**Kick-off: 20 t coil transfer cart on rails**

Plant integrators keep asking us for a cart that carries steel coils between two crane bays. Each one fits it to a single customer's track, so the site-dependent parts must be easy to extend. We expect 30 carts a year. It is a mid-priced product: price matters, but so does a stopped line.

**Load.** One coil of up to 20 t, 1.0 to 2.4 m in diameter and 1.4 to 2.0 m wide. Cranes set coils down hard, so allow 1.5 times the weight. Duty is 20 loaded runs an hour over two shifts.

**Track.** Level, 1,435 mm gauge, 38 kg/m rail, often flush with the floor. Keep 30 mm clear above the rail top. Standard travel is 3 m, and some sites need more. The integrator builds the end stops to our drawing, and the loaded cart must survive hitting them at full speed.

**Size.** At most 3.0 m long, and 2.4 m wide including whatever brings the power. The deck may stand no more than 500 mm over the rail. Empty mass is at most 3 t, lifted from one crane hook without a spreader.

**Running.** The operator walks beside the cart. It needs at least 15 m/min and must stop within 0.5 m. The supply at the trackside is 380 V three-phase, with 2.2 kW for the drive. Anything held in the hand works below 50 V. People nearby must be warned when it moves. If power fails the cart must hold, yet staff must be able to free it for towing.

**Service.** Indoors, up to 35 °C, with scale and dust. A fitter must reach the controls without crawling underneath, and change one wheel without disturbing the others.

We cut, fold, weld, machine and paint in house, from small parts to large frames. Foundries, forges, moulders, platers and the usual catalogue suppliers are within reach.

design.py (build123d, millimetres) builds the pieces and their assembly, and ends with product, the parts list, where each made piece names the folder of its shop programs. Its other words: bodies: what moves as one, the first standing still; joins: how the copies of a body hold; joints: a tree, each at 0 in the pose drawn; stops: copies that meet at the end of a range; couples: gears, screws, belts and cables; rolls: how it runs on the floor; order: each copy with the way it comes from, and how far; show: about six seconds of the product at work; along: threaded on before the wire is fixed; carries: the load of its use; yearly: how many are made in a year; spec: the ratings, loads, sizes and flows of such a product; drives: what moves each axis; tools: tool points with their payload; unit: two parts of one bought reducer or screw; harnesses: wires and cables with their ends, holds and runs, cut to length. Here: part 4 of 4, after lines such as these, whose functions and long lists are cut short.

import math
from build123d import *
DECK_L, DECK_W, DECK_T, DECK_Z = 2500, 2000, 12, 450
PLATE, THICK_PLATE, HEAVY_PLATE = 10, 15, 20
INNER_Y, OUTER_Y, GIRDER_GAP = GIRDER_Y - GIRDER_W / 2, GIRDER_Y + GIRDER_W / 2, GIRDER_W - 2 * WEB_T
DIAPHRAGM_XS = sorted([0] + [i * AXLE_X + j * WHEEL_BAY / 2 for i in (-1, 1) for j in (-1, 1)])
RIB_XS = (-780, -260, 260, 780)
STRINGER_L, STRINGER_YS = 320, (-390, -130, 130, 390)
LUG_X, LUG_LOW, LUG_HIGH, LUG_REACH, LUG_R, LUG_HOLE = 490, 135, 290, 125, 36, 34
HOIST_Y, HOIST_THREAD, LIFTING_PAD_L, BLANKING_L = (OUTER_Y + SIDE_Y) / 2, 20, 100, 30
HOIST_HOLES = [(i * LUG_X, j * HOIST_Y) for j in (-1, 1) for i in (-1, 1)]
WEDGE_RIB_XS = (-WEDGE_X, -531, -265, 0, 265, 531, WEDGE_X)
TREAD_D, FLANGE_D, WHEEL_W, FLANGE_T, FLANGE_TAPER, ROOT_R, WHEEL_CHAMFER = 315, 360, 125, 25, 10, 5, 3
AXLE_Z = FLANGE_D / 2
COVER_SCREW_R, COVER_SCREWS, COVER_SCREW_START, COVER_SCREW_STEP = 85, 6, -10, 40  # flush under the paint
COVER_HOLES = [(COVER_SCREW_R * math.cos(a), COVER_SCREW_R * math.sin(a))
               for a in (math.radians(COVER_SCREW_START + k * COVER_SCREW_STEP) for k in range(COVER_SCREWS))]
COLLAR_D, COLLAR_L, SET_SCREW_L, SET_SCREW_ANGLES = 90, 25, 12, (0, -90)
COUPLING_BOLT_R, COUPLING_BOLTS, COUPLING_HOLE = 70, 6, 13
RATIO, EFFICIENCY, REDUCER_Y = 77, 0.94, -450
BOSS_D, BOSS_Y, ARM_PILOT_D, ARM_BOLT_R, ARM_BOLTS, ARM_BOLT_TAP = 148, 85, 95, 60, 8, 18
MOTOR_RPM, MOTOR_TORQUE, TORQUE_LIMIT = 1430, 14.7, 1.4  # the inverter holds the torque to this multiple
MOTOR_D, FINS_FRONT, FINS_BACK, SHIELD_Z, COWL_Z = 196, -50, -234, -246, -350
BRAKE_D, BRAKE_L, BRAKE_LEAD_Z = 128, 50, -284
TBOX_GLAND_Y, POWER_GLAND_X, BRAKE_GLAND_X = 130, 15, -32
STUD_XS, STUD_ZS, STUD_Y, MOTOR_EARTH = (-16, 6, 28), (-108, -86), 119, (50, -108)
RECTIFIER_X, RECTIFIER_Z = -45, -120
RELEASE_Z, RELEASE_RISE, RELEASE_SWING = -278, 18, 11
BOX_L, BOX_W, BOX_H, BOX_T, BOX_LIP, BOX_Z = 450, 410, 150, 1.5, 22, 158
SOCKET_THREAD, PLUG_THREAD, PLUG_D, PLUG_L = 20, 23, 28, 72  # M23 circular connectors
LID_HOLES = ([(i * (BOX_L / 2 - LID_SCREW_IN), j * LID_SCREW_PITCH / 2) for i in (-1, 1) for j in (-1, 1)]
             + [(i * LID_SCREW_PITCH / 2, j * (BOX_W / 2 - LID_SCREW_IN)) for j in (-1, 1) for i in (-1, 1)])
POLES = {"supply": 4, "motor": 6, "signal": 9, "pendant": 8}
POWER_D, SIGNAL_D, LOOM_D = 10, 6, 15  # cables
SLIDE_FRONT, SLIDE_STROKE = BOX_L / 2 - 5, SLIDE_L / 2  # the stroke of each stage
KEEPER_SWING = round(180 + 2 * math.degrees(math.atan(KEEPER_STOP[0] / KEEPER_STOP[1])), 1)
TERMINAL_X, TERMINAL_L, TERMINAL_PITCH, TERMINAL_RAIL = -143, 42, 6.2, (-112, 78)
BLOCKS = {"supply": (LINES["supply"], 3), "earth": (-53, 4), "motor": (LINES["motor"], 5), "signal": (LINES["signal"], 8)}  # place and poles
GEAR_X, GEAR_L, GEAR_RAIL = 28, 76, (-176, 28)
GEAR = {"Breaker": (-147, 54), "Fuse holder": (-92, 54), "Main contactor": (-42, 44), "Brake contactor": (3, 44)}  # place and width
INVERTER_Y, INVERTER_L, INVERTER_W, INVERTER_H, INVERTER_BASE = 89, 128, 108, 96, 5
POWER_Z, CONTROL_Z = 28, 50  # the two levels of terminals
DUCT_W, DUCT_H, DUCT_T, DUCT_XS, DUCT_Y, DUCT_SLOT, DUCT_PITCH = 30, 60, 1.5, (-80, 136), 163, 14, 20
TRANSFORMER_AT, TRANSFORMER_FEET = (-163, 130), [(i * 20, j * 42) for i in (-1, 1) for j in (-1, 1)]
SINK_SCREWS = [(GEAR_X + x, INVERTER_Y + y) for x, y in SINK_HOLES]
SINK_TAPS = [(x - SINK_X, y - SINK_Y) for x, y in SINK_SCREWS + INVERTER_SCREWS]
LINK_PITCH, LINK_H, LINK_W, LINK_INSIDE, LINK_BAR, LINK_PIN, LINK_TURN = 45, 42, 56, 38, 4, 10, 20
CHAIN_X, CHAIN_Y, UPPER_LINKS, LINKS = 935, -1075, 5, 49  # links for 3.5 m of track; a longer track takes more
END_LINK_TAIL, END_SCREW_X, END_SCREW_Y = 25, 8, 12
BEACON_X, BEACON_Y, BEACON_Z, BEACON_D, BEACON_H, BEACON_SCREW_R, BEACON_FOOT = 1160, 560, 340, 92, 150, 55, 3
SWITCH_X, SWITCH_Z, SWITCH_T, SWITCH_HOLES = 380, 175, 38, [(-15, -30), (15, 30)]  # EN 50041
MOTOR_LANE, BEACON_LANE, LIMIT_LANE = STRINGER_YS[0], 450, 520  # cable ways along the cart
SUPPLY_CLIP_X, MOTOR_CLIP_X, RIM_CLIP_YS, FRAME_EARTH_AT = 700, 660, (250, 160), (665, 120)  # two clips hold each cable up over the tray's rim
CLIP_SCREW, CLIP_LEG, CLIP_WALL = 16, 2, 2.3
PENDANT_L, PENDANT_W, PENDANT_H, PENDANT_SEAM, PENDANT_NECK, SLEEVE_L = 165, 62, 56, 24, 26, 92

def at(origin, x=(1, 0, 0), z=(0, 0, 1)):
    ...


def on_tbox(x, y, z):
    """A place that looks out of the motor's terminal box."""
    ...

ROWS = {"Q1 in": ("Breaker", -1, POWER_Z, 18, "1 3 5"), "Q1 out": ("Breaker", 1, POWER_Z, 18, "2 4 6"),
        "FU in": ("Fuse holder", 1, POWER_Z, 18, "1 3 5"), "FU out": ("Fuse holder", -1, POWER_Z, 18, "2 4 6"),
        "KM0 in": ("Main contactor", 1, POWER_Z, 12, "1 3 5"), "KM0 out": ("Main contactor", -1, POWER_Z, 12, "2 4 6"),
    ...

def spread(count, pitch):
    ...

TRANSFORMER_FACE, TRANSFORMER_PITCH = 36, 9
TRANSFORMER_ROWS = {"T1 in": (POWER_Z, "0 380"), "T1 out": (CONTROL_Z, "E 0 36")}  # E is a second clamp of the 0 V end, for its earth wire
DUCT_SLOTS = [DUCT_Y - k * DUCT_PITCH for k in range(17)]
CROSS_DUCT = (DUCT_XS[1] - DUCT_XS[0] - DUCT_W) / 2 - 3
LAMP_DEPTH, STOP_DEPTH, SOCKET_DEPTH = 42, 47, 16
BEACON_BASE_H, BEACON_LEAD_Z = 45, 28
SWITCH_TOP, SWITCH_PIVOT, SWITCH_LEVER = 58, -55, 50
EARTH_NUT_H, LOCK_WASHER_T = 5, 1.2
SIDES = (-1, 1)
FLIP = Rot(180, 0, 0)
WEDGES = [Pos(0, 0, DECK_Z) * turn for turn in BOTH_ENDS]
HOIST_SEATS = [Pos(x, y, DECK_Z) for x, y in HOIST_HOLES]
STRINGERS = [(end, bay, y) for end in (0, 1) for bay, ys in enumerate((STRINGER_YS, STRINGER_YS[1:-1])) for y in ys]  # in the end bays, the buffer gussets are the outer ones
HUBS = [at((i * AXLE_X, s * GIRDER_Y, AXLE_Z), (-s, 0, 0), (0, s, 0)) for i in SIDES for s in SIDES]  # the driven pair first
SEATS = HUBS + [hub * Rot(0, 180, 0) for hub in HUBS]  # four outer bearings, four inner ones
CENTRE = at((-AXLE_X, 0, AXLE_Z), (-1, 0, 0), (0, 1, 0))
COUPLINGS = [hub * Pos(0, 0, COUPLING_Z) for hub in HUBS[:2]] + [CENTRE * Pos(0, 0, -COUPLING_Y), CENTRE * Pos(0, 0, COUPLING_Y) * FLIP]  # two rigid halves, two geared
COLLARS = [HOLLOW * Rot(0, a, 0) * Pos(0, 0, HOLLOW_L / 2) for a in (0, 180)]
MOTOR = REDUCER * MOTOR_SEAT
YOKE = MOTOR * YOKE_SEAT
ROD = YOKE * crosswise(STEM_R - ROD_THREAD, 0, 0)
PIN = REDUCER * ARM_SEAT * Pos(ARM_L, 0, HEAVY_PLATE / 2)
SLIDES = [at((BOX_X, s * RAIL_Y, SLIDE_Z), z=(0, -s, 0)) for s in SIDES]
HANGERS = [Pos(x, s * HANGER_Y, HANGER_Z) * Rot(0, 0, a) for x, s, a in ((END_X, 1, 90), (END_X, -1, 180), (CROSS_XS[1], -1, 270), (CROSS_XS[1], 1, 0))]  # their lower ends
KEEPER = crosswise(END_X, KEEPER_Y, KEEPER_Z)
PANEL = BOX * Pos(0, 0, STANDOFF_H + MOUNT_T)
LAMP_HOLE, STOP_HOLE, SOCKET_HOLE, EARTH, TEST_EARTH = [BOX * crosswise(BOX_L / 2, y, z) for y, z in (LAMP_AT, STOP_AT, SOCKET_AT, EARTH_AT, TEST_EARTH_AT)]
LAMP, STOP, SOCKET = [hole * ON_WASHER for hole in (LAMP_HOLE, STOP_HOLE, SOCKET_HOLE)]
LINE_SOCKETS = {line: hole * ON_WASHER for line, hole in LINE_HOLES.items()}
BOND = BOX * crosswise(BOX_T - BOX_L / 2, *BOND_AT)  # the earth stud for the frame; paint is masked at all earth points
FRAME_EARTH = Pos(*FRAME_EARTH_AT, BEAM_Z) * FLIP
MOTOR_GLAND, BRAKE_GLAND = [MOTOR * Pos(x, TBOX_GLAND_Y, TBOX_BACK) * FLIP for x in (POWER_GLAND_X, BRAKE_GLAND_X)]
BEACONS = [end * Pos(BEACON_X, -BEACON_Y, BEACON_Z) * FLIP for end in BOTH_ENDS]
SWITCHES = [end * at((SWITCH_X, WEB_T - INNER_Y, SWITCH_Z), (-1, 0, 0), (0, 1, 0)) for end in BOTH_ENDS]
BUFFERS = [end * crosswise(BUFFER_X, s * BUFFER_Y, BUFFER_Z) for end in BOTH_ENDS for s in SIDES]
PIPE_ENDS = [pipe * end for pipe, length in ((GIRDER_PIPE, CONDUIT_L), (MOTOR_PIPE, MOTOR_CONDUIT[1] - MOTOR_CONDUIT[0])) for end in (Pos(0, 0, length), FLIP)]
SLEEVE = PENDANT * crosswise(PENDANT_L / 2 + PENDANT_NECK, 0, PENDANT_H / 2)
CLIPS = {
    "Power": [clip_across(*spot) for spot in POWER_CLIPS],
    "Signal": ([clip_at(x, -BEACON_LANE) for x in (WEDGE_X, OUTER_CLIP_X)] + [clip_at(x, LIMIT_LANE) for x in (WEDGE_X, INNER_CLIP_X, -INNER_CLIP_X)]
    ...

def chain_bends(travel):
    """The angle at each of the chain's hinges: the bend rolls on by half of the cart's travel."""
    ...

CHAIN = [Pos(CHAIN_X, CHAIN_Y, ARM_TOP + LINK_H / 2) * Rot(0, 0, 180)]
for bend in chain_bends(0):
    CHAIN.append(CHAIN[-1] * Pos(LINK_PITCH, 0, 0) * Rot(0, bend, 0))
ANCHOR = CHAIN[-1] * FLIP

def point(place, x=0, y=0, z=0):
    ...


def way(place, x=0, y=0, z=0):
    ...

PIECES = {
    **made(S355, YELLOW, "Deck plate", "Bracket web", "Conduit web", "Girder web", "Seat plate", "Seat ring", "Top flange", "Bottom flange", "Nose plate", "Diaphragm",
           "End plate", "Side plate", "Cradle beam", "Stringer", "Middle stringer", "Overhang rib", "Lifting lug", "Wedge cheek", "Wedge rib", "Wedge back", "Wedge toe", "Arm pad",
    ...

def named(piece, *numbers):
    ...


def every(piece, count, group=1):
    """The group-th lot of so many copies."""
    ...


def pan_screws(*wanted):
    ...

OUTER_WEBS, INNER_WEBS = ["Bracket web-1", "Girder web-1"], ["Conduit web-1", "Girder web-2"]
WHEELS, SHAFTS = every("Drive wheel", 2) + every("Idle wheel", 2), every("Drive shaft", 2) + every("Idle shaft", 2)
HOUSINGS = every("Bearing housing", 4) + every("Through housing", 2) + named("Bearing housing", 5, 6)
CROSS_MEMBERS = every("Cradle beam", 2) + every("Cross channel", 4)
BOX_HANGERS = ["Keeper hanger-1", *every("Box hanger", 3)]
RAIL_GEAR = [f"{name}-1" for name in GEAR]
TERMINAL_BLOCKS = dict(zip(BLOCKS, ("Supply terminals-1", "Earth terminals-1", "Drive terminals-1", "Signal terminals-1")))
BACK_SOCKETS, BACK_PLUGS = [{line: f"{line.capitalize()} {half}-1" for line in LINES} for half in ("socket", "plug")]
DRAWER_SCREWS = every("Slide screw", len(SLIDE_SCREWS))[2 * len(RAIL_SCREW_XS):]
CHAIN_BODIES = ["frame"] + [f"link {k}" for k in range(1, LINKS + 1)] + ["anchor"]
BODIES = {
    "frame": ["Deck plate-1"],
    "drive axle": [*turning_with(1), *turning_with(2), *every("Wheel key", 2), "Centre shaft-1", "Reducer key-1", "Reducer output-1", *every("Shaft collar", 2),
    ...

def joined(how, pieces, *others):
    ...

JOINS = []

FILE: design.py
for g, (outer, inner) in enumerate(zip(OUTER_WEBS, INNER_WEBS), 1):  # MAG fillets, and a bevel groove weld from each web to its seat rings; the box is TIG welded
    JOINS += joined("weld", [f"Top flange-{g}", f"Bottom flange-{g}", *every("Nose plate", 2, g), *every("End plate", 2), "Deck plate-1"], outer, inner)
    JOINS += joined("weld", every("Diaphragm", len(DIAPHRAGM_XS), g), inner, f"Top flange-{g}")
    JOINS += joined("weld", [name for name, x in zip(every("Diaphragm", len(DIAPHRAGM_XS), g), DIAPHRAGM_XS) if x], outer)  # through the open wheel bays
    JOINS += joined("weld", [*named("Seat plate", g, g + 2), *every("Overhang rib", len(RIB_XS), g), *every("Lifting lug", 2, g)], outer)
    JOINS += joined("weld", [*named("Seat plate", g + 4, g + 6), *CROSS_MEMBERS, f"Beacon shelf-{g}", f"Switch pad-{g}"], inner)
    walls = every("Diaphragm", len(DIAPHRAGM_XS), g)
    for n, bay in ((g, walls[:2]), (g + 2, walls[-2:])):
        JOINS += joined("weld", named("Seat plate", n, n + 4), *bay, f"Top flange-{g}")
        JOINS += joined("weld", [f"Seat plate-{n}", outer], f"Seat ring-{n}") + joined("weld", [f"Seat plate-{n + 4}", inner], f"Seat ring-{n + 4}")
    JOINS += joined("weld", [walls[1], walls[-2]], f"Bottom flange-{g}")
    JOINS += joined("weld", [*every("Overhang rib", len(RIB_XS), g), *every("End plate", 2), "Deck plate-1"], f"Side plate-{g}")
    JOINS += joined("weld", every("Lifting pad", 2, g), outer, f"Side plate-{g}", "Deck plate-1")
    JOINS += joined("weld", [f"Beacon shelf-{g}", "Deck plate-1"], f"End plate-{g}")
    JOINS += joined("weld", every("Buffer gusset", 2, g), f"Cradle beam-{g}", f"Cross channel-{2 * g}", f"End plate-{g}", "Deck plate-1")
for n, (end, bay, _) in enumerate(STRINGERS, 1):
    JOINS += joined("weld", [f"Stringer-{n}"], f"Cross channel-{2 * end + bay + 1}", f"{'End plate' if bay else 'Cradle beam'}-{end + 1}", "Deck plate-1")
for n in range(1, len(WEDGES) + 1):
    JOINS += joined("weld", [f"Wedge back-{n}", f"Wedge toe-{n}", f"Wedge top-{n}"], *every("Wedge cheek", 2, n), *every("Wedge rib", len(WEDGE_RIB_XS), n))
    JOINS += joined("weld", [*every("Wedge cheek", 2, n), f"Wedge back-{n}", f"Wedge toe-{n}"], "Deck plate-1")
for n in range(1, 5):
    JOINS += joined("weld", [f"Buffer gusset-{n}"], f"Buffer bracket-{n}")
    JOINS += joined("press", [WHEELS[n - 1], *named("Bearing cone", n, n + 4)], SHAFTS[n - 1])
for n, seat in enumerate(HOUSINGS, 1):
    JOINS += joined("press", [f"Bearing cup-{n}", f"Wheel seal-{n}"], seat)
JOINS += [
    *joined("weld", CROSS_MEMBERS, "Deck plate-1"), *joined("weld", every("Middle stringer", len(STRINGER_YS)), *named("Cross channel", 1, 3), "Deck plate-1"),
    *joined("weld", BOX_HANGERS[:2], "End plate-1"), *joined("weld", BOX_HANGERS[2:], "Cross channel-2"),
    *[[hanger, f"Hanger foot-{n}", "weld"] for n, hanger in enumerate(BOX_HANGERS, 1)],
    ["Arm pad-1", "Conduit web-1", "weld"], *joined("glue", ["Rating plate-1", "Sign plate-1"], "Side plate-1"), *joined("glue", named("Sign plate", 2, 3), "Side plate-2"),
    *joined("weld", ["Girder conduit-1"], "Bracket web-1", "Conduit web-1"), *joined("weld", ["Motor conduit-1"], "Stringer-1", "Cross channel-1"),
    *joined("weld", ["Beacon shelf-3"], "End plate-1", "Girder web-2"),
    ["Bracket arm-1", "Bracket foot-1", "weld"], *joined("weld", every("Box side", 2), "Box body-1"),
    *[[f"Coupling half-{n}", f"Drive shaft-{n}", "press"] for n in (1, 2)], *joined("press", every("Coupling hub", 2), "Centre shaft-1"),
    *[[f"Shaft seal-{n}", f"Through housing-{n}", "press"] for n in (1, 2)], ["Arm bush-1", "Torque arm-1", "press"],
    *joined("press", every("Clinch nut", 4) + every("Clinch nut", 4, 3) + every("Standoff", 4), "Box body-1"),
    *[join for n in (1, 2) for join in joined("press", every("Clinch nut", 2, n + 2) + every("Slide clinch nut", 2, n), f"Box side-{n}")],
    *joined("press", every("Conduit bush", 2), "Girder conduit-1"), *joined("press", every("Conduit bush", 2, 2), "Motor conduit-1"),
    *joined("snap", RAIL_GEAR, "Gear rail-1"), *joined("snap", TERMINAL_BLOCKS.values(), "Terminal rail-1"),
    *[[f"Duct cover-{n}", f"Wiring duct-{n}", "snap"] for n in (1, 2)], ["Cross duct cover-1", "Cross duct-1", "snap"],
    ["Pendant back-1", "Deck plate-1", "rests"],
]

JOINTS = [
    {"name": "travel", "type": "hinge", "on": "frame", "moves": "drive axle", "at": point(CENTRE), "axis": [0, 1, 0]},
    {"name": "near idler", "type": "hinge", "on": "frame", "moves": "near idler", "at": point(HUBS[2]), "axis": [0, 1, 0]},
    {"name": "far idler", "type": "hinge", "on": "frame", "moves": "far idler", "at": point(HUBS[3]), "axis": [0, 1, 0]},
    {"name": "rotor", "type": "hinge", "on": "frame", "moves": "rotor", "at": point(MOTOR), "axis": [1, 0, 0]},
    {"name": "brake release", "type": "hinge", "on": "frame", "moves": "release", "at": point(YOKE), "axis": list((YOKE * Pos(0, 1)).position - YOKE.position),
     "range": [0, RELEASE_SWING], "holds_by": "hand"},
    # With the keeper turned over, the box draws out clear of the deck, still wired, and its lid comes off there
    {"name": "keeper", "type": "hinge", "on": "frame", "moves": "keeper", "at": point(KEEPER), "axis": [-1, 0, 0], "range": [0, KEEPER_SWING], "holds_by": "hand"},
    {"name": "near slide", "type": "slide", "on": "frame", "moves": "near slide", "at": point(SLIDES[0]), "axis": [1, 0, 0], "range": [0, SLIDE_STROKE],
     "after": {"keeper": KEEPER_SWING}},
    {"name": "far slide", "type": "slide", "on": "frame", "moves": "far slide", "at": point(SLIDES[1]), "axis": [1, 0, 0], "range": [0, SLIDE_STROKE],
     "after": {"keeper": KEEPER_SWING, "near slide": SLIDE_STROKE}},
    {"name": "drawer", "type": "slide", "on": "near slide", "moves": "drawer", "at": point(SLIDES[0]), "axis": [1, 0, 0], "range": [0, SLIDE_STROKE],
     "after": {"keeper": KEEPER_SWING, "near slide": SLIDE_STROKE, "far slide": SLIDE_STROKE}},
    *[{"name": f"chain {k + 1}", "type": "hinge", "on": CHAIN_BODIES[k], "moves": CHAIN_BODIES[k + 1], "at": point(CHAIN[k + 1]), "axis": [0, -1, 0], "slack": True}
      for k in range(LINKS + 1)],
]
STOPS = [{"joint": joint, "at": end, "between": pair} for joint, stroke, *pair in (
    ("keeper", KEEPER_SWING, "Box keeper-1", "Keeper stop-1"), ("near slide", SLIDE_STROKE, "Slide middle-1", "Slide outer-1"),
    ("far slide", SLIDE_STROKE, "Slide middle-2", "Slide outer-2"), ("drawer", SLIDE_STROKE, "Slide inner-1", "Slide middle-1")) for end in (0, stroke)]
STOPS += [{"joint": "brake release", "at": 0, "between": ["Release yoke-1", "Brake magnet-1"]},
          {"joint": "brake release", "at": RELEASE_SWING, "between": ["Release rod-1", "Bracket web-1"]}]


# ---------------------------------------------------------------- order of assembly

ABOVE, BELOW, AHEAD, BEHIND, NEAR, FAR = [0, 0, 1], [0, 0, -1], [1, 0, 0], [-1, 0, 0], [0, -1, 0], [0, 1, 0]


def put(what, side=None, travel=60):
    return {"put": [what] if isinstance(what, str) else what, **({"from": side, "travel": travel} if side else {})}


def each(pieces, side, travel=60):
    return [put(piece, side, travel) for piece in pieces]


def group(name, *steps):
    return {"group": name, "steps": list(steps)}

def girder_steps(g):
    """The seat rings are welded in from both sides, preheated, while each web still lies flat."""
    out, inward = (NEAR, FAR) if g == 1 else (FAR, NEAR)
    return group(f"girder {g}",
                 put(INNER_WEBS[g - 1]), put(named("Seat plate", g + 4, g + 6), out), put(named("Seat ring", g + 4, g + 6), inward),
                 put(f"Top flange-{g}", ABOVE), put(every("Diaphragm", len(DIAPHRAGM_XS), g), out, 250),
                 group(f"outer web {g}", put(OUTER_WEBS[g - 1]), put(named("Seat plate", g, g + 2), inward), put(named("Seat ring", g, g + 2), out)), put(f"@outer web {g}", out),
                 put([f"Bottom flange-{g}", *every("Nose plate", 2, g)], BELOW, 200),
                 put(every("Lifting lug", 2, g) + every("Lifting pad", 2, g) + every("Overhang rib", len(RIB_XS), g), out))


def wedge_steps(n):
    wedge = WEDGES[n - 1]
    return [group(f"wedge {n}", put(f"Wedge back-{n}"), put(every("Wedge rib", len(WEDGE_RIB_XS), n), way(wedge, y=-1)), put(f"Wedge toe-{n}", way(wedge, y=-1)), put(f"Wedge top-{n}", ABOVE, 260),
                  put(f"Wedge cheek-{2 * n - 1}", way(wedge, x=-1)), put(f"Wedge cheek-{2 * n}", way(wedge, x=1))), put(f"@wedge {n}", ABOVE)]


def housing_steps(n):
    """The cone goes onto the shaft warm; cup and seals are pressed into the housing, which then slides over it."""
    seat, through = SEATS[n - 1], n in (5, 6)
    out, inward, travel = way(seat, z=1), way(seat, z=-1), 560 if through else 80
    return [put(f"Bearing cone-{n}", out, travel),
            group(f"housing {n}", put(HOUSINGS[n - 1]), *each([f"Bearing cup-{n}", f"Wheel seal-{n}"], inward),
                  *([put(f"Shaft seal-{n - 4}", out)] if through else []), put([f"Grease nipple-{n}", f"Relief valve-{n}"], BELOW)),
            put(f"@housing {n}", out, travel)]


def reducer_steps():
    return [put("Shaft collar-1", FAR, 400), put("Reducer key-1", AHEAD),
            group("reducer", put(["Reducer case-1", "Reducer output-1", "Reducer input-1"]),
                  group("torque arm", put("Torque arm-1"), put("Arm bush-1", FAR)), put("@torque arm", NEAR), put(every("Arm bolt", ARM_BOLTS), NEAR)),
            *each(["@reducer", "Shaft collar-2"], FAR, 400)]


def coupling_steps(n):
    """The hubs go on warm."""
    half = COUPLINGS[n - 1]
    hub = [f"Coupling half-{n}"] if n < 3 else [f"Coupling hub-{n - 2}", f"Coupling sleeve-{n - 2}"]
    return [put(f"Coupling key-{n}", way(half, x=1)), put(hub, way(half, z=-1), 120)]


def wheel_steps(n):
    """A wheel set is built on the bench, the first with its reducer, and goes in and comes out whole."""
    hub = HUBS[n - 1]
    key, coupling = ([put(f"Wheel key-{n}", way(hub, x=1))], coupling_steps(n)) if n < 3 else ([], [])
    return group(f"wheel {n}", put(SHAFTS[n - 1]), *key, put(WHEELS[n - 1], way(hub, z=1), 200), put(f"Wheel spacer-{n}", way(hub, z=1), 80),
                 *housing_steps(n), *housing_steps(n + 4), *(reducer_steps() if n == 1 else []), *coupling)


def cover_steps(n):
    """The screws pass between cover and torque arm, so a bearing is shimmed with the reducer in place."""
    seat = SEATS[n - 1]
    return [{**put(f"Bearing shim-{n}", BELOW, 200), "turn": {"at": point(seat), "axis": way(seat, z=1), "angle": 180}},
            *[{**put(screw), "path": [way(seat, z=45), way(seat, math.copysign(40, x)), [0, 0, -400]]} for screw, (x, _) in zip(every("Cover screw", COVER_SCREWS, n), COVER_HOLES)]]


def lock_steps(n):
    """The anchor bolt has drawn the reducer to its place along the shaft; the collar is pushed up to it and locked."""
    return [put(screw, way(COLLARS[n - 1] * Rot(0, 0, a), x=1), 20) for screw, a in zip(every("Set screw", 2, n), SET_SCREW_ANGLES)]


def link_steps(k):
    return [put(f"Chain link-{k}" if k <= LINKS else "Chain anchor-1", way(CHAIN[k], x=1)), put(f"Chain pin-{2 * k - 1}", FAR, 20), put(f"Chain pin-{2 * k}", NEAR, 20)]


# The frame lies on its back while the running gear goes in; all ways are given for the upright cart
ORDER = [
    girder_steps(1), put("@girder 1"), put(CROSS_MEMBERS, FAR), put(every("Middle stringer", len(STRINGER_YS)), FAR, 2 * INNER_Y), girder_steps(2), put("@girder 2", FAR),
    put("Girder conduit-1", NEAR, 400), put("Side plate-1", NEAR), put("Side plate-2", FAR), put("End plate-1", AHEAD), put("End plate-2", BEHIND),
    put(every("Stringer", len(STRINGERS)), ABOVE, 150),
    *[step for n, hanger in enumerate(BOX_HANGERS, 1) for step in (group(f"hanger {n}", put(hanger), put(f"Hanger foot-{n}", BELOW)), put(f"@hanger {n}", BELOW, 350))],
    put(["Arm pad-1", *every("Beacon shelf", 3), *every("Switch pad", 2), "Motor conduit-1", *every("Buffer gusset", 4)], BELOW, 350),
    put(every("Buffer bracket", 4), BELOW, 150), put("Deck plate-1", ABOVE),
    *[step for n in range(1, len(WEDGES) + 1) for step in wedge_steps(n)],
    *[put(f"Conduit bush-{n}", way(end, z=1), 20) for n, end in enumerate(PIPE_ENDS, 1)],
    put(["Rating plate-1", "Sign plate-1"], NEAR), put(named("Sign plate", 2, 3), FAR),
    # Each wheel goes in by itself, with the shims' thickness to spare on either side
    *[step for n in range(1, 5) for step in (wheel_steps(n), put(f"@wheel {n}", BELOW, 400), *cover_steps(n), *cover_steps(n + 4))],
    put("Anchor bolt-1", FAR, 100), *lock_steps(1), *lock_steps(2),
    group("floating shaft", put("Centre shaft-1"), *coupling_steps(3), *coupling_steps(4)), put("@floating shaft", BELOW, 200),
    *each(every("Coupling bolt", COUPLING_BOLTS, 1), NEAR), *each(every("Coupling nut", COUPLING_BOLTS, 1), FAR, 30),
    *each(every("Coupling bolt", COUPLING_BOLTS, 2), FAR), *each(every("Coupling nut", COUPLING_BOLTS, 2), NEAR, 30),
    put(["Motor stator-1", "Motor rotor-1", "Brake disc-1", "Brake magnet-1", "Release yoke-1", "Fan cowl-1", "Motor terminals-1", "Brake rectifier-1"], AHEAD, 80),
    *[{"put": [f"Motor bolt-{n}"], "path": [[32, 0, 0], [0, aside, 0], [0, 0, -400]]} for n, aside in enumerate((100, 100, -40, -40), 1)], put(["Power gland-1", "Signal gland-1"], AHEAD, 20),
    # The release rod goes out through the girder from behind the motor, along its slots, and back into the yoke
    {**put("Release rod-1"), "path": [way(ROD, z=24), [78.5, 0, 0], way(ROD, z=-400), [0, 0, -300]]},
    {**put("Release knob-1"), "path": [way(ROD, z=30), [0, 0, -350]]},
    put("Coupling guard-1", BELOW, 350), put(pan_screws("guard"), BELOW, 350),
    put(named("Buffer", 1, 2), AHEAD), put(named("Buffer", 3, 4), BEHIND),
    *[step for n, side in ((1, FAR), (2, NEAR)) for step in (put([f"Limit switch-{n}", f"Switch lever-{n}"], side), put(every("Switch screw", 2, n), side))],
    put(every("Beacon base", 2) + every("Beacon dome", 2) + ["Tow beacon base-1", "Tow beacon dome-1"], BELOW, 300), put(pan_screws("beacons"), BELOW),
    group("box",
          put("Box body-1"), *each(every("Clinch nut", 4), BELOW, 20), put(every("Clinch nut", 4, 3), AHEAD, 20), put(every("Standoff", 4), BELOW),
          *[group(f"side {n}", put(f"Box side-{n}"), put(every("Clinch nut", 2, n + 2), BELOW), put(every("Slide clinch nut", 2, n), inward)) for n, inward in ((1, FAR), (2, NEAR))],
          put("@side 1", NEAR), put("@side 2", FAR), put(named("Earth screw", 2, 3), AHEAD), put(named("Earth nut", 3, 5), BEHIND),
          put("Sink gasket-1", BELOW), put("Heat sink-1", BELOW), put(every("Sink screw", len(SINK_SCREWS)), ABOVE, 160),
          group("panel", put("Mounting plate-1"), put(["Terminal rail-1", "Gear rail-1", *every("Wiring duct", 2), "Cross duct-1", "Transformer-1"], ABOVE),
                put(pan_screws("rails", "ducts", "transformer"), ABOVE, 120), put([*RAIL_GEAR, *TERMINAL_BLOCKS.values()], ABOVE, 100)),
          put("@panel", ABOVE, 200), put(pan_screws("panel"), ABOVE, 160),
          put("Inverter-1", ABOVE, 200), put(every("Sink screw", len(SINK_TAPS))[len(SINK_SCREWS):], ABOVE, 160),
          put(every("Socket seal", 3), BEHIND), put([*BACK_SOCKETS.values()], BEHIND), put(every("Socket nut", 3), AHEAD, 30), put([*every("Panel seal", 2), "Flange seal-1"], AHEAD),
          put(["Lamp body-1", "Lamp lens-1", "Stop body-1", "Stop mushroom-1", "Pendant socket-1", "Earth screw-1"], AHEAD), put(every("Flange screw", 4), AHEAD),
          put([*every("Panel nut", 2), *every("Flange nut", 4), "Earth nut-1"], BEHIND, 50), put("Stop contact-1", BEHIND, 20), *each(named("Earth nut", 2, 4), BEHIND, 20),
          *each(["Cross duct cover-1", *every("Duct cover", 2)], ABOVE, 120), put("Lid gasket-1", ABOVE), put(every("Lid spacer", len(LID_HOLES)), ABOVE),
          put("Box lid-1", ABOVE), put(pan_screws("lid"), ABOVE)),
    # The rails' screws stay slack until the box has run in and out on its slides, and are tightened with it shut
    put(every("Box rail", 2), BELOW), put(every("Rail screw", 4), BELOW),
    *[{**put(f"Rail {piece}-{n}"), "path": [[0, 0, 20], way(hanger, 60, 60), [0, 0, -300]]} for piece in ("washer", "nut") for n, hanger in enumerate(HANGERS, 1)],
    *[step for n, inward, out in ((1, FAR, NEAR), (2, NEAR, FAR)) for step in (
        put([f"Slide {member}-{n}" for member in ("outer", "middle", "inner")], inward), put(every("Slide screw", 3, n), inward), put(every("Slide nut", 3, n), out))],
    put("@box", AHEAD, 500), put(DRAWER_SCREWS[:2], NEAR, 80), put(DRAWER_SCREWS[2:], FAR, 80),  # through the holes in rails and slides
    *each(["Keeper stop-1", "Box keeper-1", "Keeper pivot-1"], AHEAD), *each(["Lock washer-1", *pan_screws("earth")], BELOW),
    group("bracket", put("Bracket foot-1"), put("Bracket arm-1", NEAR)), put("@bracket", NEAR, 200), put(every("Bracket bolt", 4), NEAR),
    group("chain", put("Chain head-1"), *[step for k in range(1, LINKS + 2) for step in link_steps(k)]), put("@chain", NEAR, 100),
    put(every("Chain screw", 2), ABOVE), put(every("Chain nut", 2), BELOW),
    put([clip for kind, places in CLIPS.items() for clip in every(f"{kind} clip", len(places))], BELOW, 30), put(pan_screws("clips"), BELOW, 30),
    put([*BACK_PLUGS.values()], BEHIND, 30), put("Cable tray-1", BELOW), put(pan_screws("tray"), BEHIND),
    put("Terminal lid-1", FAR), put(pan_screws("motor"), FAR), put(every("Blanking screw", len(HOIST_HOLES)), ABOVE),
    put(["Pendant back-1", "Pendant front-1", "Pendant buttons-1", "Pendant mushroom-1", "Pendant sleeve-1"], ABOVE), put("Pendant plug-1", AHEAD),
]


#
# 380 V, three phases and earth: from the works' isolator, fused 16 A, 4 x 2.5 through the drag chain to breaker Q1, 10 A.
#   Earth: each wire has a clamp of its own on the bridged earth terminals: supply, motor, inverter, box, 0 V, and the frame's 4 mm2 strap.
#   Motor, 5 A, 7 A at the torque limit: Q1, main contactor KM0, inverter U1, 6 x 1.5 screened to its terminal box.
#   U1 ramps up and down in 2 s, so a loaded start takes 800 N m and a short press inches the cart. It slows by flux braking, and guards
#   against overload and a lost phase; stop and start on the pendant clear a trip.
#   A loaded run takes 0.7 kW, of which U1 loses about 35 W; on the heat sink its cold plate stays at 55 C in a bay of 35 C, and at 74 C with 70 W.
#   Brake, 0.2 A: from KM0 through contactor KM1 and two cores of the motor's cable to its rectifier; 2 x 0.75 to the magnet. Off, the springs apply it;
#   the hand release lifts it without power.
# 36 V AC, 1.75 A: from transformer T1, fused on both sides by FU; its 0 V is earthed.
#   Stop chain: the emergency stops on box and pendant lie in series with the coils of KM0 and KM1. Start latches KM0; U1's relay closes KM1.
#   Beacons with sounders: on while KM1 is closed, 2 x 0.75 each. The lamp shows that the 36 V is on.
#   The tow beacon has cells and a button of its own, and no wire.
# 24 V DC, 0.1 A: from U1, through the hold-to-run buttons (8 x 1 to the pendant) and each direction's limit switch (2 x 0.75) to its inputs.
#   The strikers stand 0.5 m before the track stops; the cart stops in 0.3 m.
# A clamp of a terminal block takes one wire. Where a net loops on at a device's screw, its two like wires share a twin ferrule.


def hold(piece, place, x=0, y=0, z=0, along=(0, 0, 1)):
    return {"by": piece, "at": point(place, x, y, z), "along": way(place, *along)}


def in_clip(kind, n):
    d = {"Power": POWER_D, "Signal": SIGNAL_D, "Twin": 2 * SIGNAL_D, "Loom": LOOM_D}[kind]
    return hold(f"{kind} clip-{n}", CLIPS[kind][n - 1], z=d / 2 + CLIP_WALL, along=(1, 0, 0))


def lead(piece, place, by="lead"):
    """Wires that leave a piece along the place's Z."""
    return {"on": piece, "by": by, "at": point(place), "out": way(place, z=1)}


def ferrules(piece, place, pitch, marks):
    """A row of screw terminals along the place's X."""
    marks = marks.split()
    return {**lead(piece, place, "ferrule"), "pins": {mark: point(place, x) for mark, x in zip(marks, spread(len(marks), pitch))}}


def on_panel(x, y, z, side):
    return PANEL * at((x, y, z), (0, 1, 0), (side, 0, 0))


def terminal_row(name, side):
    y, poles = BLOCKS[name]
    return ferrules(TERMINAL_BLOCKS[name], on_panel(TERMINAL_X + side * TERMINAL_L / 2, y, POWER_Z, side), TERMINAL_PITCH, " ".join(str(n + 1) for n in range(poles)))


def earth_clamp(pole):
    """One of the earth terminals' clamps that face the back wall."""
    return lead(TERMINAL_BLOCKS["earth"], at(terminal_row("earth", -1)["pins"][str(pole)], FAR, BEHIND), "ferrule")


def cups(line, place):
    """The solder cups on the back of a socket."""
    return {**lead(f"{line.capitalize()} socket-1", place * Pos(0, 0, -SOCKET_DEPTH) * FLIP, "solder"),
            "pins": {str(n): point(place * pin, z=-SOCKET_DEPTH) for n, pin in enumerate(PolarLocations(PLUG_THREAD / 5, POLES[line], 180), 1)}}


def box_end(line):
    return {**lead(BACK_SOCKETS[line], LINE_SOCKETS[line] * Pos(0, 0, PLUG_L), f"M23 {POLES[line]}"), "drawn": BACK_PLUGS[line]}


PANEL_ENDS = {
    **{name: terminal_row(name, 1) for name in BLOCKS},
    **{row: ferrules(f"{device}-1", on_panel(GEAR_X + side * GEAR_L / 2, GEAR[device][0], level, side), pitch, marks)
       for row, (device, side, level, pitch, marks) in ROWS.items() if device in GEAR},
    **{row: ferrules("Inverter-1", on_panel(GEAR_X + side * INVERTER_L / 2, INVERTER_Y, level, side), pitch, marks)
       for row, (device, side, level, pitch, marks) in ROWS.items() if device == "Inverter"},
    **{row: ferrules("Transformer-1", on_panel(TRANSFORMER_AT[0] + TRANSFORMER_FACE, TRANSFORMER_AT[1], level, 1), TRANSFORMER_PITCH, marks)
       for row, (level, marks) in TRANSFORMER_ROWS.items()},
    "lamp": ferrules("Lamp body-1", LAMP * Pos(0, 0, -LAMP_DEPTH) * FLIP, 11, "X1 X2"),
    "stop": ferrules("Stop contact-1", STOP * Pos(0, 0, -STOP_DEPTH) * FLIP, 22, "1 2"),
    "socket": cups("pendant", SOCKET),
    "stud": {**lead("Earth screw-1", EARTH * at((0, 0, -BOX_T - EARTH_NUT_H), z=(0, -1, 0)), "ring M5"), "row": BEHIND},
}
LAST_FORK = 13  # the slot at which the loom's two arms end


def panel_runs():
    """Each row of terminals reaches its duct through the nearest slot; the loom lies in the ducts, in a U."""
    holds, runs, stations = {}, [], ({}, {})
    for name, end in PANEL_ENDS.items():
        x, y, z = (a - b for a, b in zip(end["at"], PANEL.position))
        n, slot = int(x > GEAR_X), min(DUCT_SLOTS[1:], key=lambda s: abs(s - y))
        station = max(slot, DUCT_SLOTS[LAST_FORK])
        fork = stations[n].setdefault(station, f"duct {n + 1} slot {DUCT_SLOTS.index(station)}")
        holds[fork] = {"at": point(PANEL, DUCT_XS[n], station, DUCT_H / 2), "along": FAR}
        mouth = point(PANEL, DUCT_XS[n] + math.copysign(DUCT_W / 2, x - DUCT_XS[n]), slot, min(z, DUCT_H - 16))
        runs.append([name, round(1.12 * (math.dist(end["at"], mouth) + math.dist(mouth, holds[fork]["at"])) - 8), mouth, fork])
    rear, front = [[row[slot] for slot in sorted(row)] for row in stations]
    runs += [{"via": [a, round(math.dist(holds[a]["at"], holds[b]["at"])), b], "in": f"Wiring duct-{n}"} for n, row in enumerate((rear, front), 1) for a, b in zip(row, row[1:])]
    runs.append({"via": [rear[-1], 2 * CROSS_DUCT + 73, *[point(PANEL, GEAR_X + s * CROSS_DUCT, DUCT_Y, DUCT_H / 2) for s in SIDES], front[-1]], "in": "Cross duct-1"})
    return {"holds": holds, "runs": runs}


def phases(nets, start, start_marks, stop, stop_marks, size=1.5, amps=5):
    return [[net, f"{start}.{a}", f"{stop}.{b}", f"{size} mm2 black 600 V", amps] for net, a, b in zip(nets.split(), start_marks.split(), stop_marks.split())]


def control(net, *pins, colour="red"):
    """A control net, looped from pin to pin."""
    return [[net, a, b, f"0.75 mm2 {colour}", 1] for a, b in zip(pins, pins[1:])]


PANEL_WIRES = [
    *phases("L1 L2 L3", "supply", "1 2 3", "Q1 in", "1 3 5", 2.5, 6), *phases("1L1 1L2 1L3", "Q1 out", "2 4 6", "KM0 in", "1 3 5", amps=6),
    *phases("2L1 2L2 2L3", "KM0 out", "2 4 6", "U1 in", "L1 L2 L3", amps=6), *phases("U V W", "U1 out", "U V W", "motor", "1 2 3"),
    *phases("2L1 2L2", "KM0 out", "2 4", "KM1 in", "1 3", amps=0.2), *phases("B1 B2", "KM1 out", "2 4", "motor", "4 5", amps=0.2),
    *phases("1L1 1L2", "KM0 in", "1 3", "FU in", "1 3", amps=0.2), *phases("4L1 4L2", "FU out", "2 4", "T1 in", "0 380", 0.75, 0.2),
    ["PE", "earth.1", "stud.1", "2.5 mm2 green-yellow"], ["PE", "earth.2", "U1 out.PE", "2.5 mm2 green-yellow"], ["0V>PE", "T1 out.E", "earth.3", "1.5 mm2 green-yellow"],
    *control("36VT", "T1 out.36", "FU out.6"), *control("36V", "FU in.5", "KM1 coil.13", "stop.1", "lamp.X1"),
    *control("STOP", "stop.2", "socket.1"), *control("READY", "socket.2", "KM0 coil.13"), *control("ON", "socket.3", "KM0 coil.14", "U1 relay.RC", "KM0 coil.A1"),
    *control("RUN", "U1 relay.RA", "KM1 coil.A1"), *control("WARN", "signal.5", "KM1 coil.14", "signal.7"),
    *control("0V", "signal.6", "KM1 coil.A2", "T1 out.0", "lamp.X2", "KM0 coil.A2", "signal.8", colour="white"),
    *[wire for net, *pins in (("24V", "U1 inputs.24V", "socket.4"), ("FWD", "socket.5", "signal.1"), ("FWD1", "signal.2", "U1 inputs.DI1"),
                              ("REV", "socket.6", "signal.3"), ("REV1", "signal.4", "U1 inputs.DI2")) for wire in control(net, *pins, colour="blue")],
]
# Each line's wire size, and the net, colour and amps at each of its pins
CIRCUITS = {
    "supply": (2.5, [("L1", "brown", 6), ("L2", "black", 6), ("L3", "grey", 6), ("PE", "green-yellow", 0)]),
    "motor": (1.5, [("U", "brown", 5), ("V", "black", 5), ("W", "grey", 5), ("B1", "red", 0.2), ("B2", "white", 0.2), ("PE", "green-yellow", 0)]),
    "signal": (0.75, [("FWD", "brown", 0.01), ("FWD1", "blue", 0.01), ("REV", "brown", 0.01), ("REV1", "blue", 0.01), *2 * [("WARN", "brown", 0.15), ("0V", "blue", 0.15)]]),
}
SIGNAL_UNITS = ("front limit", "rear limit", "front beacon", "rear beacon")  # two pins each


def cores(line):
    """Net, pin, colour and amps of each core."""
    return [(net, str(n), colour, amps) for n, (net, colour, amps) in enumerate(CIRCUITS[line][1], 1)]


def tail(line, earth=None):
    """Inside the box, from a socket to its terminals. earth: its pole of the earth terminals."""
    ends = {"terminals": terminal_row(line, -1), **({"earth": earth_clamp(earth)} if earth else {})}
    return {"name": f"{line.capitalize()} tail", "after": "Stop contact-1", "ends": {"socket": cups(line, LINE_SOCKETS[line]), **ends},
            "runs": [["socket", length, end] for end, length in zip(ends, (40, 50))],
            "wires": [[net, f"socket.{pin}", "earth.1" if net == "PE" else f"terminals.{pin}", f"{CIRCUITS[line][0]} mm2 {colour}", amps] for net, pin, colour, amps in cores(line)]}


BEACON_LEADS = [lead(f"Beacon base-{n}", beacon * at((-BEACON_D / 2 - 2, 0, BEACON_LEAD_Z), (0, 1, 0), (-1, 0, 0))) for n, beacon in enumerate(BEACONS, 1)]
SWITCH_LEADS = [lead(f"Limit switch-{n}", switch * at((0, SWITCH_TOP, SWITCH_T / 2), z=(0, 1, 0))) for n, switch in enumerate(SWITCHES, 1)]
CLAMP_X = END_LINK_TAIL - 6  # the cable clamps of the chain's end connectors
RIM_SPAN = RIM_CLIP_YS[0] - RIM_CLIP_YS[1]
STUDS = dict(zip(("U", "V", "W", "PE"), (*STUD_XS, MOTOR_EARTH[0])))
PENDANT_LOOP = [(1400, 175, 190), (1560, 228, 10), (1715, 256, 5), (2027, 296, 5), (2209, 78, 5), (2184, -172, 5), (1923, -410, 5), (1565, -481, 5),
                (1400, -520, 20), (1310, -570, 120), (1300, -590, 300), (1270, -630, 440)]

HARNESSES = [
    {"name": "Panel", "after": "Stop contact-1", "ends": PANEL_ENDS, **panel_runs(), "wires": PANEL_WIRES},
    tail("supply", 1), tail("motor", 4), tail("signal"),
    {"name": "Bond", "after": "Stop contact-1",
     "ends": {"earth": earth_clamp(2), "stud": {**lead("Earth screw-2", BOND * at((0, 0, 0), (0, 1, 0), (-1, 0, 0)), "ring M5"), "row": AHEAD}},
     "runs": [["earth", 255, [812, -50, 235], [800, 20, 268], "stud"]], "wires": [["PE", "earth.1", "stud.1", "4 mm2 green-yellow"]]},
    {"name": "Supply",
     "ends": {"works": {"by": "open", "body": "anchor", "at": point(ANCHOR, LINK_PITCH + END_LINK_TAIL + 60), "out": way(ANCHOR, -1)}, "box": {**box_end("supply"), "fitted_in_place": True}},
     "holds": {"anchor": hold("Chain anchor-1", ANCHOR, LINK_PITCH + CLAMP_X, along=(-1, 0, 0)), "head": hold("Chain head-1", CHAIN[0], -CLAMP_X, along=(1, 0, 0)),
               "clip": in_clip("Power", 1), "tray clip": in_clip("Power", 2)},
     "runs": [["works", 66, "anchor"], {"via": ["anchor", (LINKS + 2) * LINK_PITCH + 2 * CLAMP_X, "head"], "chain": True},
              ["head", 1080, *map(point, PIPE_ENDS[:2]), [930, -510, 288], [740, -440, 288], "clip", RIM_SPAN, "tray clip"],
              ["tray clip", 760, [630, -100, 265], [440, -140, 200], [520, -85, 175], "box"]],
     "cables": [{"kind": "4x2.5 chain cable", "d": POWER_D, "from": "works", "to": "box", "cores": [[net, pin, pin, colour, amps] for net, pin, colour, amps in cores("supply")]}]},
    {"name": "Earth strap", "after": "Keeper pivot-1",
     "ends": {"box": {**lead("Earth screw-2", BOND * at((0, 0, -BOX_T - EARTH_NUT_H), z=(0, -1, 0)), "ring M5"), "row": BEHIND, "after": "Stop contact-1"},
              "frame": {**lead("Cradle beam-1", FRAME_EARTH * at((0, 0, 0), z=(0, 1, 0)), "ring M5"), "row": BELOW}},
     "runs": [["box", 700, [720, 140, 175], [550, 145, 170], [510, 105, 185], [620, 75, 255], "frame"]], "wires": [["PE", "box.1", "frame.1", "4 mm2 green-yellow flex"]]},
    {"name": "Motor", "after": "Motor plug-1",
     "ends": {"box": box_end("motor"), "jacket": {"by": "strip", "at": point(MOTOR_GLAND, z=-20), "along": way(MOTOR_GLAND, z=-1)},
              **{net: {**lead("Motor terminals-1", MOTOR * Pos(x, STUD_Y, STUD_ZS[0]) * FLIP, "ring M5"), "row": FAR} for net, x in STUDS.items()},
              **{net: lead("Brake rectifier-1", MOTOR * Pos(RECTIFIER_X + x, TBOX_GLAND_Y - 11, RECTIFIER_Z) * FLIP, "ferrule") for net, x in zip(("B1", "B2"), spread(2, 9))}},
     "holds": {"tray clip": in_clip("Power", 4), "clip": in_clip("Power", 3), "motor gland": hold("Power gland-1", MOTOR_GLAND, z=10)},
     "runs": [["box", 810, [500, 0, 175], [395, -60, 195], [570, -100, 250], "tray clip", RIM_SPAN, "clip"],
              ["clip", 1000, [550, MOTOR_LANE, 304], *map(point, PIPE_ENDS[2:]), "motor gland", 30, "jacket"],
              *[["jacket", length, net] for net, length in zip((*STUDS, "B1", "B2"), (85, 75, 80, 85, 110, 100))]],
     "cables": [{"kind": "6x1.5 screened cable", "d": POWER_D, "from": "box", "to": "jacket", "cores": [[net, pin, net, colour, amps] for net, pin, colour, amps in cores("motor")]}],
     "wires": [[net, f"jacket.{net}", f"{net}.1", f"1.5 mm2 {colour}", amps] for net, _, colour, amps in cores("motor")]},
    {"name": "Brake", "after": "Signal gland-1",
     "ends": {"rectifier": ferrules("Brake rectifier-1", MOTOR * Pos(RECTIFIER_X, TBOX_GLAND_Y + 7, RECTIFIER_Z) * FLIP, 9, "1 2"),
              "magnet": lead("Brake magnet-1", MOTOR * on_tbox(0, BRAKE_D / 2, BRAKE_LEAD_Z))},
     "holds": {"gland": hold("Signal gland-1", BRAKE_GLAND, z=10)},
     "runs": [["rectifier", 100, "gland", 125, point(MOTOR, 0, MOTOR_D / 2, BRAKE_LEAD_Z), "magnet"]],
     "cables": [{"kind": "2x0.75 cable", "d": SIGNAL_D, "from": "rectifier", "to": "magnet", "cores": [["BRAKE+", "1", "1", "brown", 0.2], ["BRAKE-", "2", "2", "blue", 0.2]]}]},
    {"name": "Signals",  # one plug serves both limit switches and both beacons, so that none can be swapped
     "ends": {"box": box_end("signal"), **dict(zip(SIGNAL_UNITS, SWITCH_LEADS + BEACON_LEADS))},
     "holds": {**{f"clip {n}": in_clip("Signal", n) for n in range(1, len(CLIPS["Signal"]) + 1)}, "loom clip": in_clip("Loom", 1), "tray clip": in_clip("Loom", 2),
               "twin clip": in_clip("Twin", 1), "far crossing": in_clip("Twin", 2), "near crossing": in_clip("Twin", 3),
               "far fork": {"at": point(CLIPS["Loom"][0], -40, 0, 10), "along": FAR}, "near fork": {"at": point(CLIPS["Twin"][2], 40, 0, 8.3), "along": NEAR}},
     "runs": [{"via": ["box", 740, [530, 40, 175], [450, 100, 195], [620, 110, 260], "tray clip", RIM_SPAN, "loom clip", 40, "far fork"], "cover": "braid"},
              ["far fork", 118, "twin clip", 540, [270, 330, 305], "far crossing", 402, "near crossing", 40, "near fork"],
              ["near fork", 500, [220, -390, 282], [330, -550, 295], "front limit"], ["near fork", 565, [260, -390, 282], [420, -450, 295], "clip 1", 251, "clip 2", 265, "front beacon"],
              ["far fork", 275, [700, 480, 310], "clip 3", 460, "clip 4", 360, "clip 5", 270, "rear limit"],
              ["far fork", 198, [690, 420, 310], "clip 6", 460, "clip 7", 360, "clip 8", 460, "clip 9", 251, "clip 10", 265, "rear beacon"]],
     "cables": [{"kind": "2x0.75 cable", "d": SIGNAL_D, "from": "box", "to": name,
                 "cores": [[net, pin, str(n), colour, amps] for n, (net, pin, colour, amps) in enumerate(cores("signal")[2 * k:2 * k + 2], 1)]} for k, name in enumerate(SIGNAL_UNITS)]},
    {"name": "Pendant",
     "ends": {"plug": {**lead("Pendant socket-1", SOCKET * Pos(0, 0, PLUG_L), "M23 8"), "drawn": "Pendant plug-1"}, "pendant": lead("Pendant sleeve-1", SLEEVE * Pos(0, 0, SLEEVE_L))},
     "runs": [["plug", 2740, *map(list, PENDANT_LOOP), "pendant"]],
     "cables": [{"kind": "8x1 rubber cable", "d": POWER_D, "from": "plug", "to": "pendant",
                 "cores": [[net, str(n), str(n), "black", 1] for n, net in enumerate(("STOP", "READY", "ON", "24V", "FWD", "REV"), 1)]}]},
]

# ---------------------------------------------------------------- at work

SHOW_PITCHES = 20
SLING_LEG = Vector(LUG_X, HOIST_Y, math.hypot(LUG_X, HOIST_Y)).normalized()  # from the first lifting hole to the lowest hook allowed


def run_to(travel):
    moved = {f"chain {k}": now - rest for k, (now, rest) in enumerate(zip(chain_bends(travel), chain_bends(0)), 1) if k <= UPPER_LINKS + SHOW_PITCHES}
    return {"move": {"travel": math.degrees(travel / AXLE_Z), **moved}, "seconds": 0.14, "steady": True}

product = {
    "name": "20 t coil transfer cart",
    "yearly": 30,
    "pieces": PIECES,
    "bodies": BODIES,
    "joins": JOINS,
    "joints": JOINTS,
    "stops": STOPS,
    "couples": [{"follows": "rotor", "drive": "travel", "ratio": RATIO, "between": ["Reducer input-1", "Reducer output-1"], "unit": True}],
    "drives": [{"joint": "travel", "by": ["Motor stator-1", "Motor rotor-1"], "rated": round(MOTOR_TORQUE * RATIO * EFFICIENCY),
                "peak": round(MOTOR_TORQUE * TORQUE_LIMIT * RATIO * EFFICIENCY), "speed": round(MOTOR_RPM * 6 / RATIO), "brake": True}],
    "rolls": {"along": [1, 0, 0], "wheels": [["travel", "Drive wheel-1", "Drive wheel-2"], ["near idler", "Idle wheel-1"], ["far idler", "Idle wheel-2"]], "driven_by": "travel"},
    "tools": [{"on": "Deck plate-1", "at": [0, 0, DECK_Z], "payload_kg": 20000}],
    "carries": [{"on": every("Wedge top", 2), "newtons": 196200}],
    "harnesses": HARNESSES,
    "order": ORDER,
    "show": [{"light": True, "seconds": 0.4}, *[run_to((SHOW_PITCHES - abs(k)) * LINK_PITCH) for k in range(1 - SHOW_PITCHES, SHOW_PITCHES + 1)]],
    "spec": {"grams": 2500000, "volts": 380, "watts": 2200,
             # A wheel as the coil is set down (1.5 times its share) with 15% of flange thrust; a buffer at full stroke; the torque arm at the torque limit, with the motor's weight; a lug with half of the empty cart, upside down.
             # A lifting pad with half of the empty cart, on a sling leg that leans 45 degrees toward the hook.
             "loads": [{"on": "Drive wheel-1", "newtons": 84000, "way": [0, 0.15, 1], "at": point(HUBS[0], y=-TREAD_D / 2)},
                       {"on": "Buffer bracket-1", "newtons": 103000, "way": BEHIND, "at": point(BUFFERS[0], z=HEAVY_PLATE)},
                       {"on": "Arm pad-1", "newtons": 4300, "way": way(PIN, y=1), "at": point(PIN)},
                       {"on": "Lifting lug-1", "newtons": 15000, "way": BELOW},
                       {"on": "Lifting pad-1", "newtons": 21200, "way": way(HOIST_SEATS[0], *SLING_LEG), "at": point(HOIST_SEATS[0])}]},
}
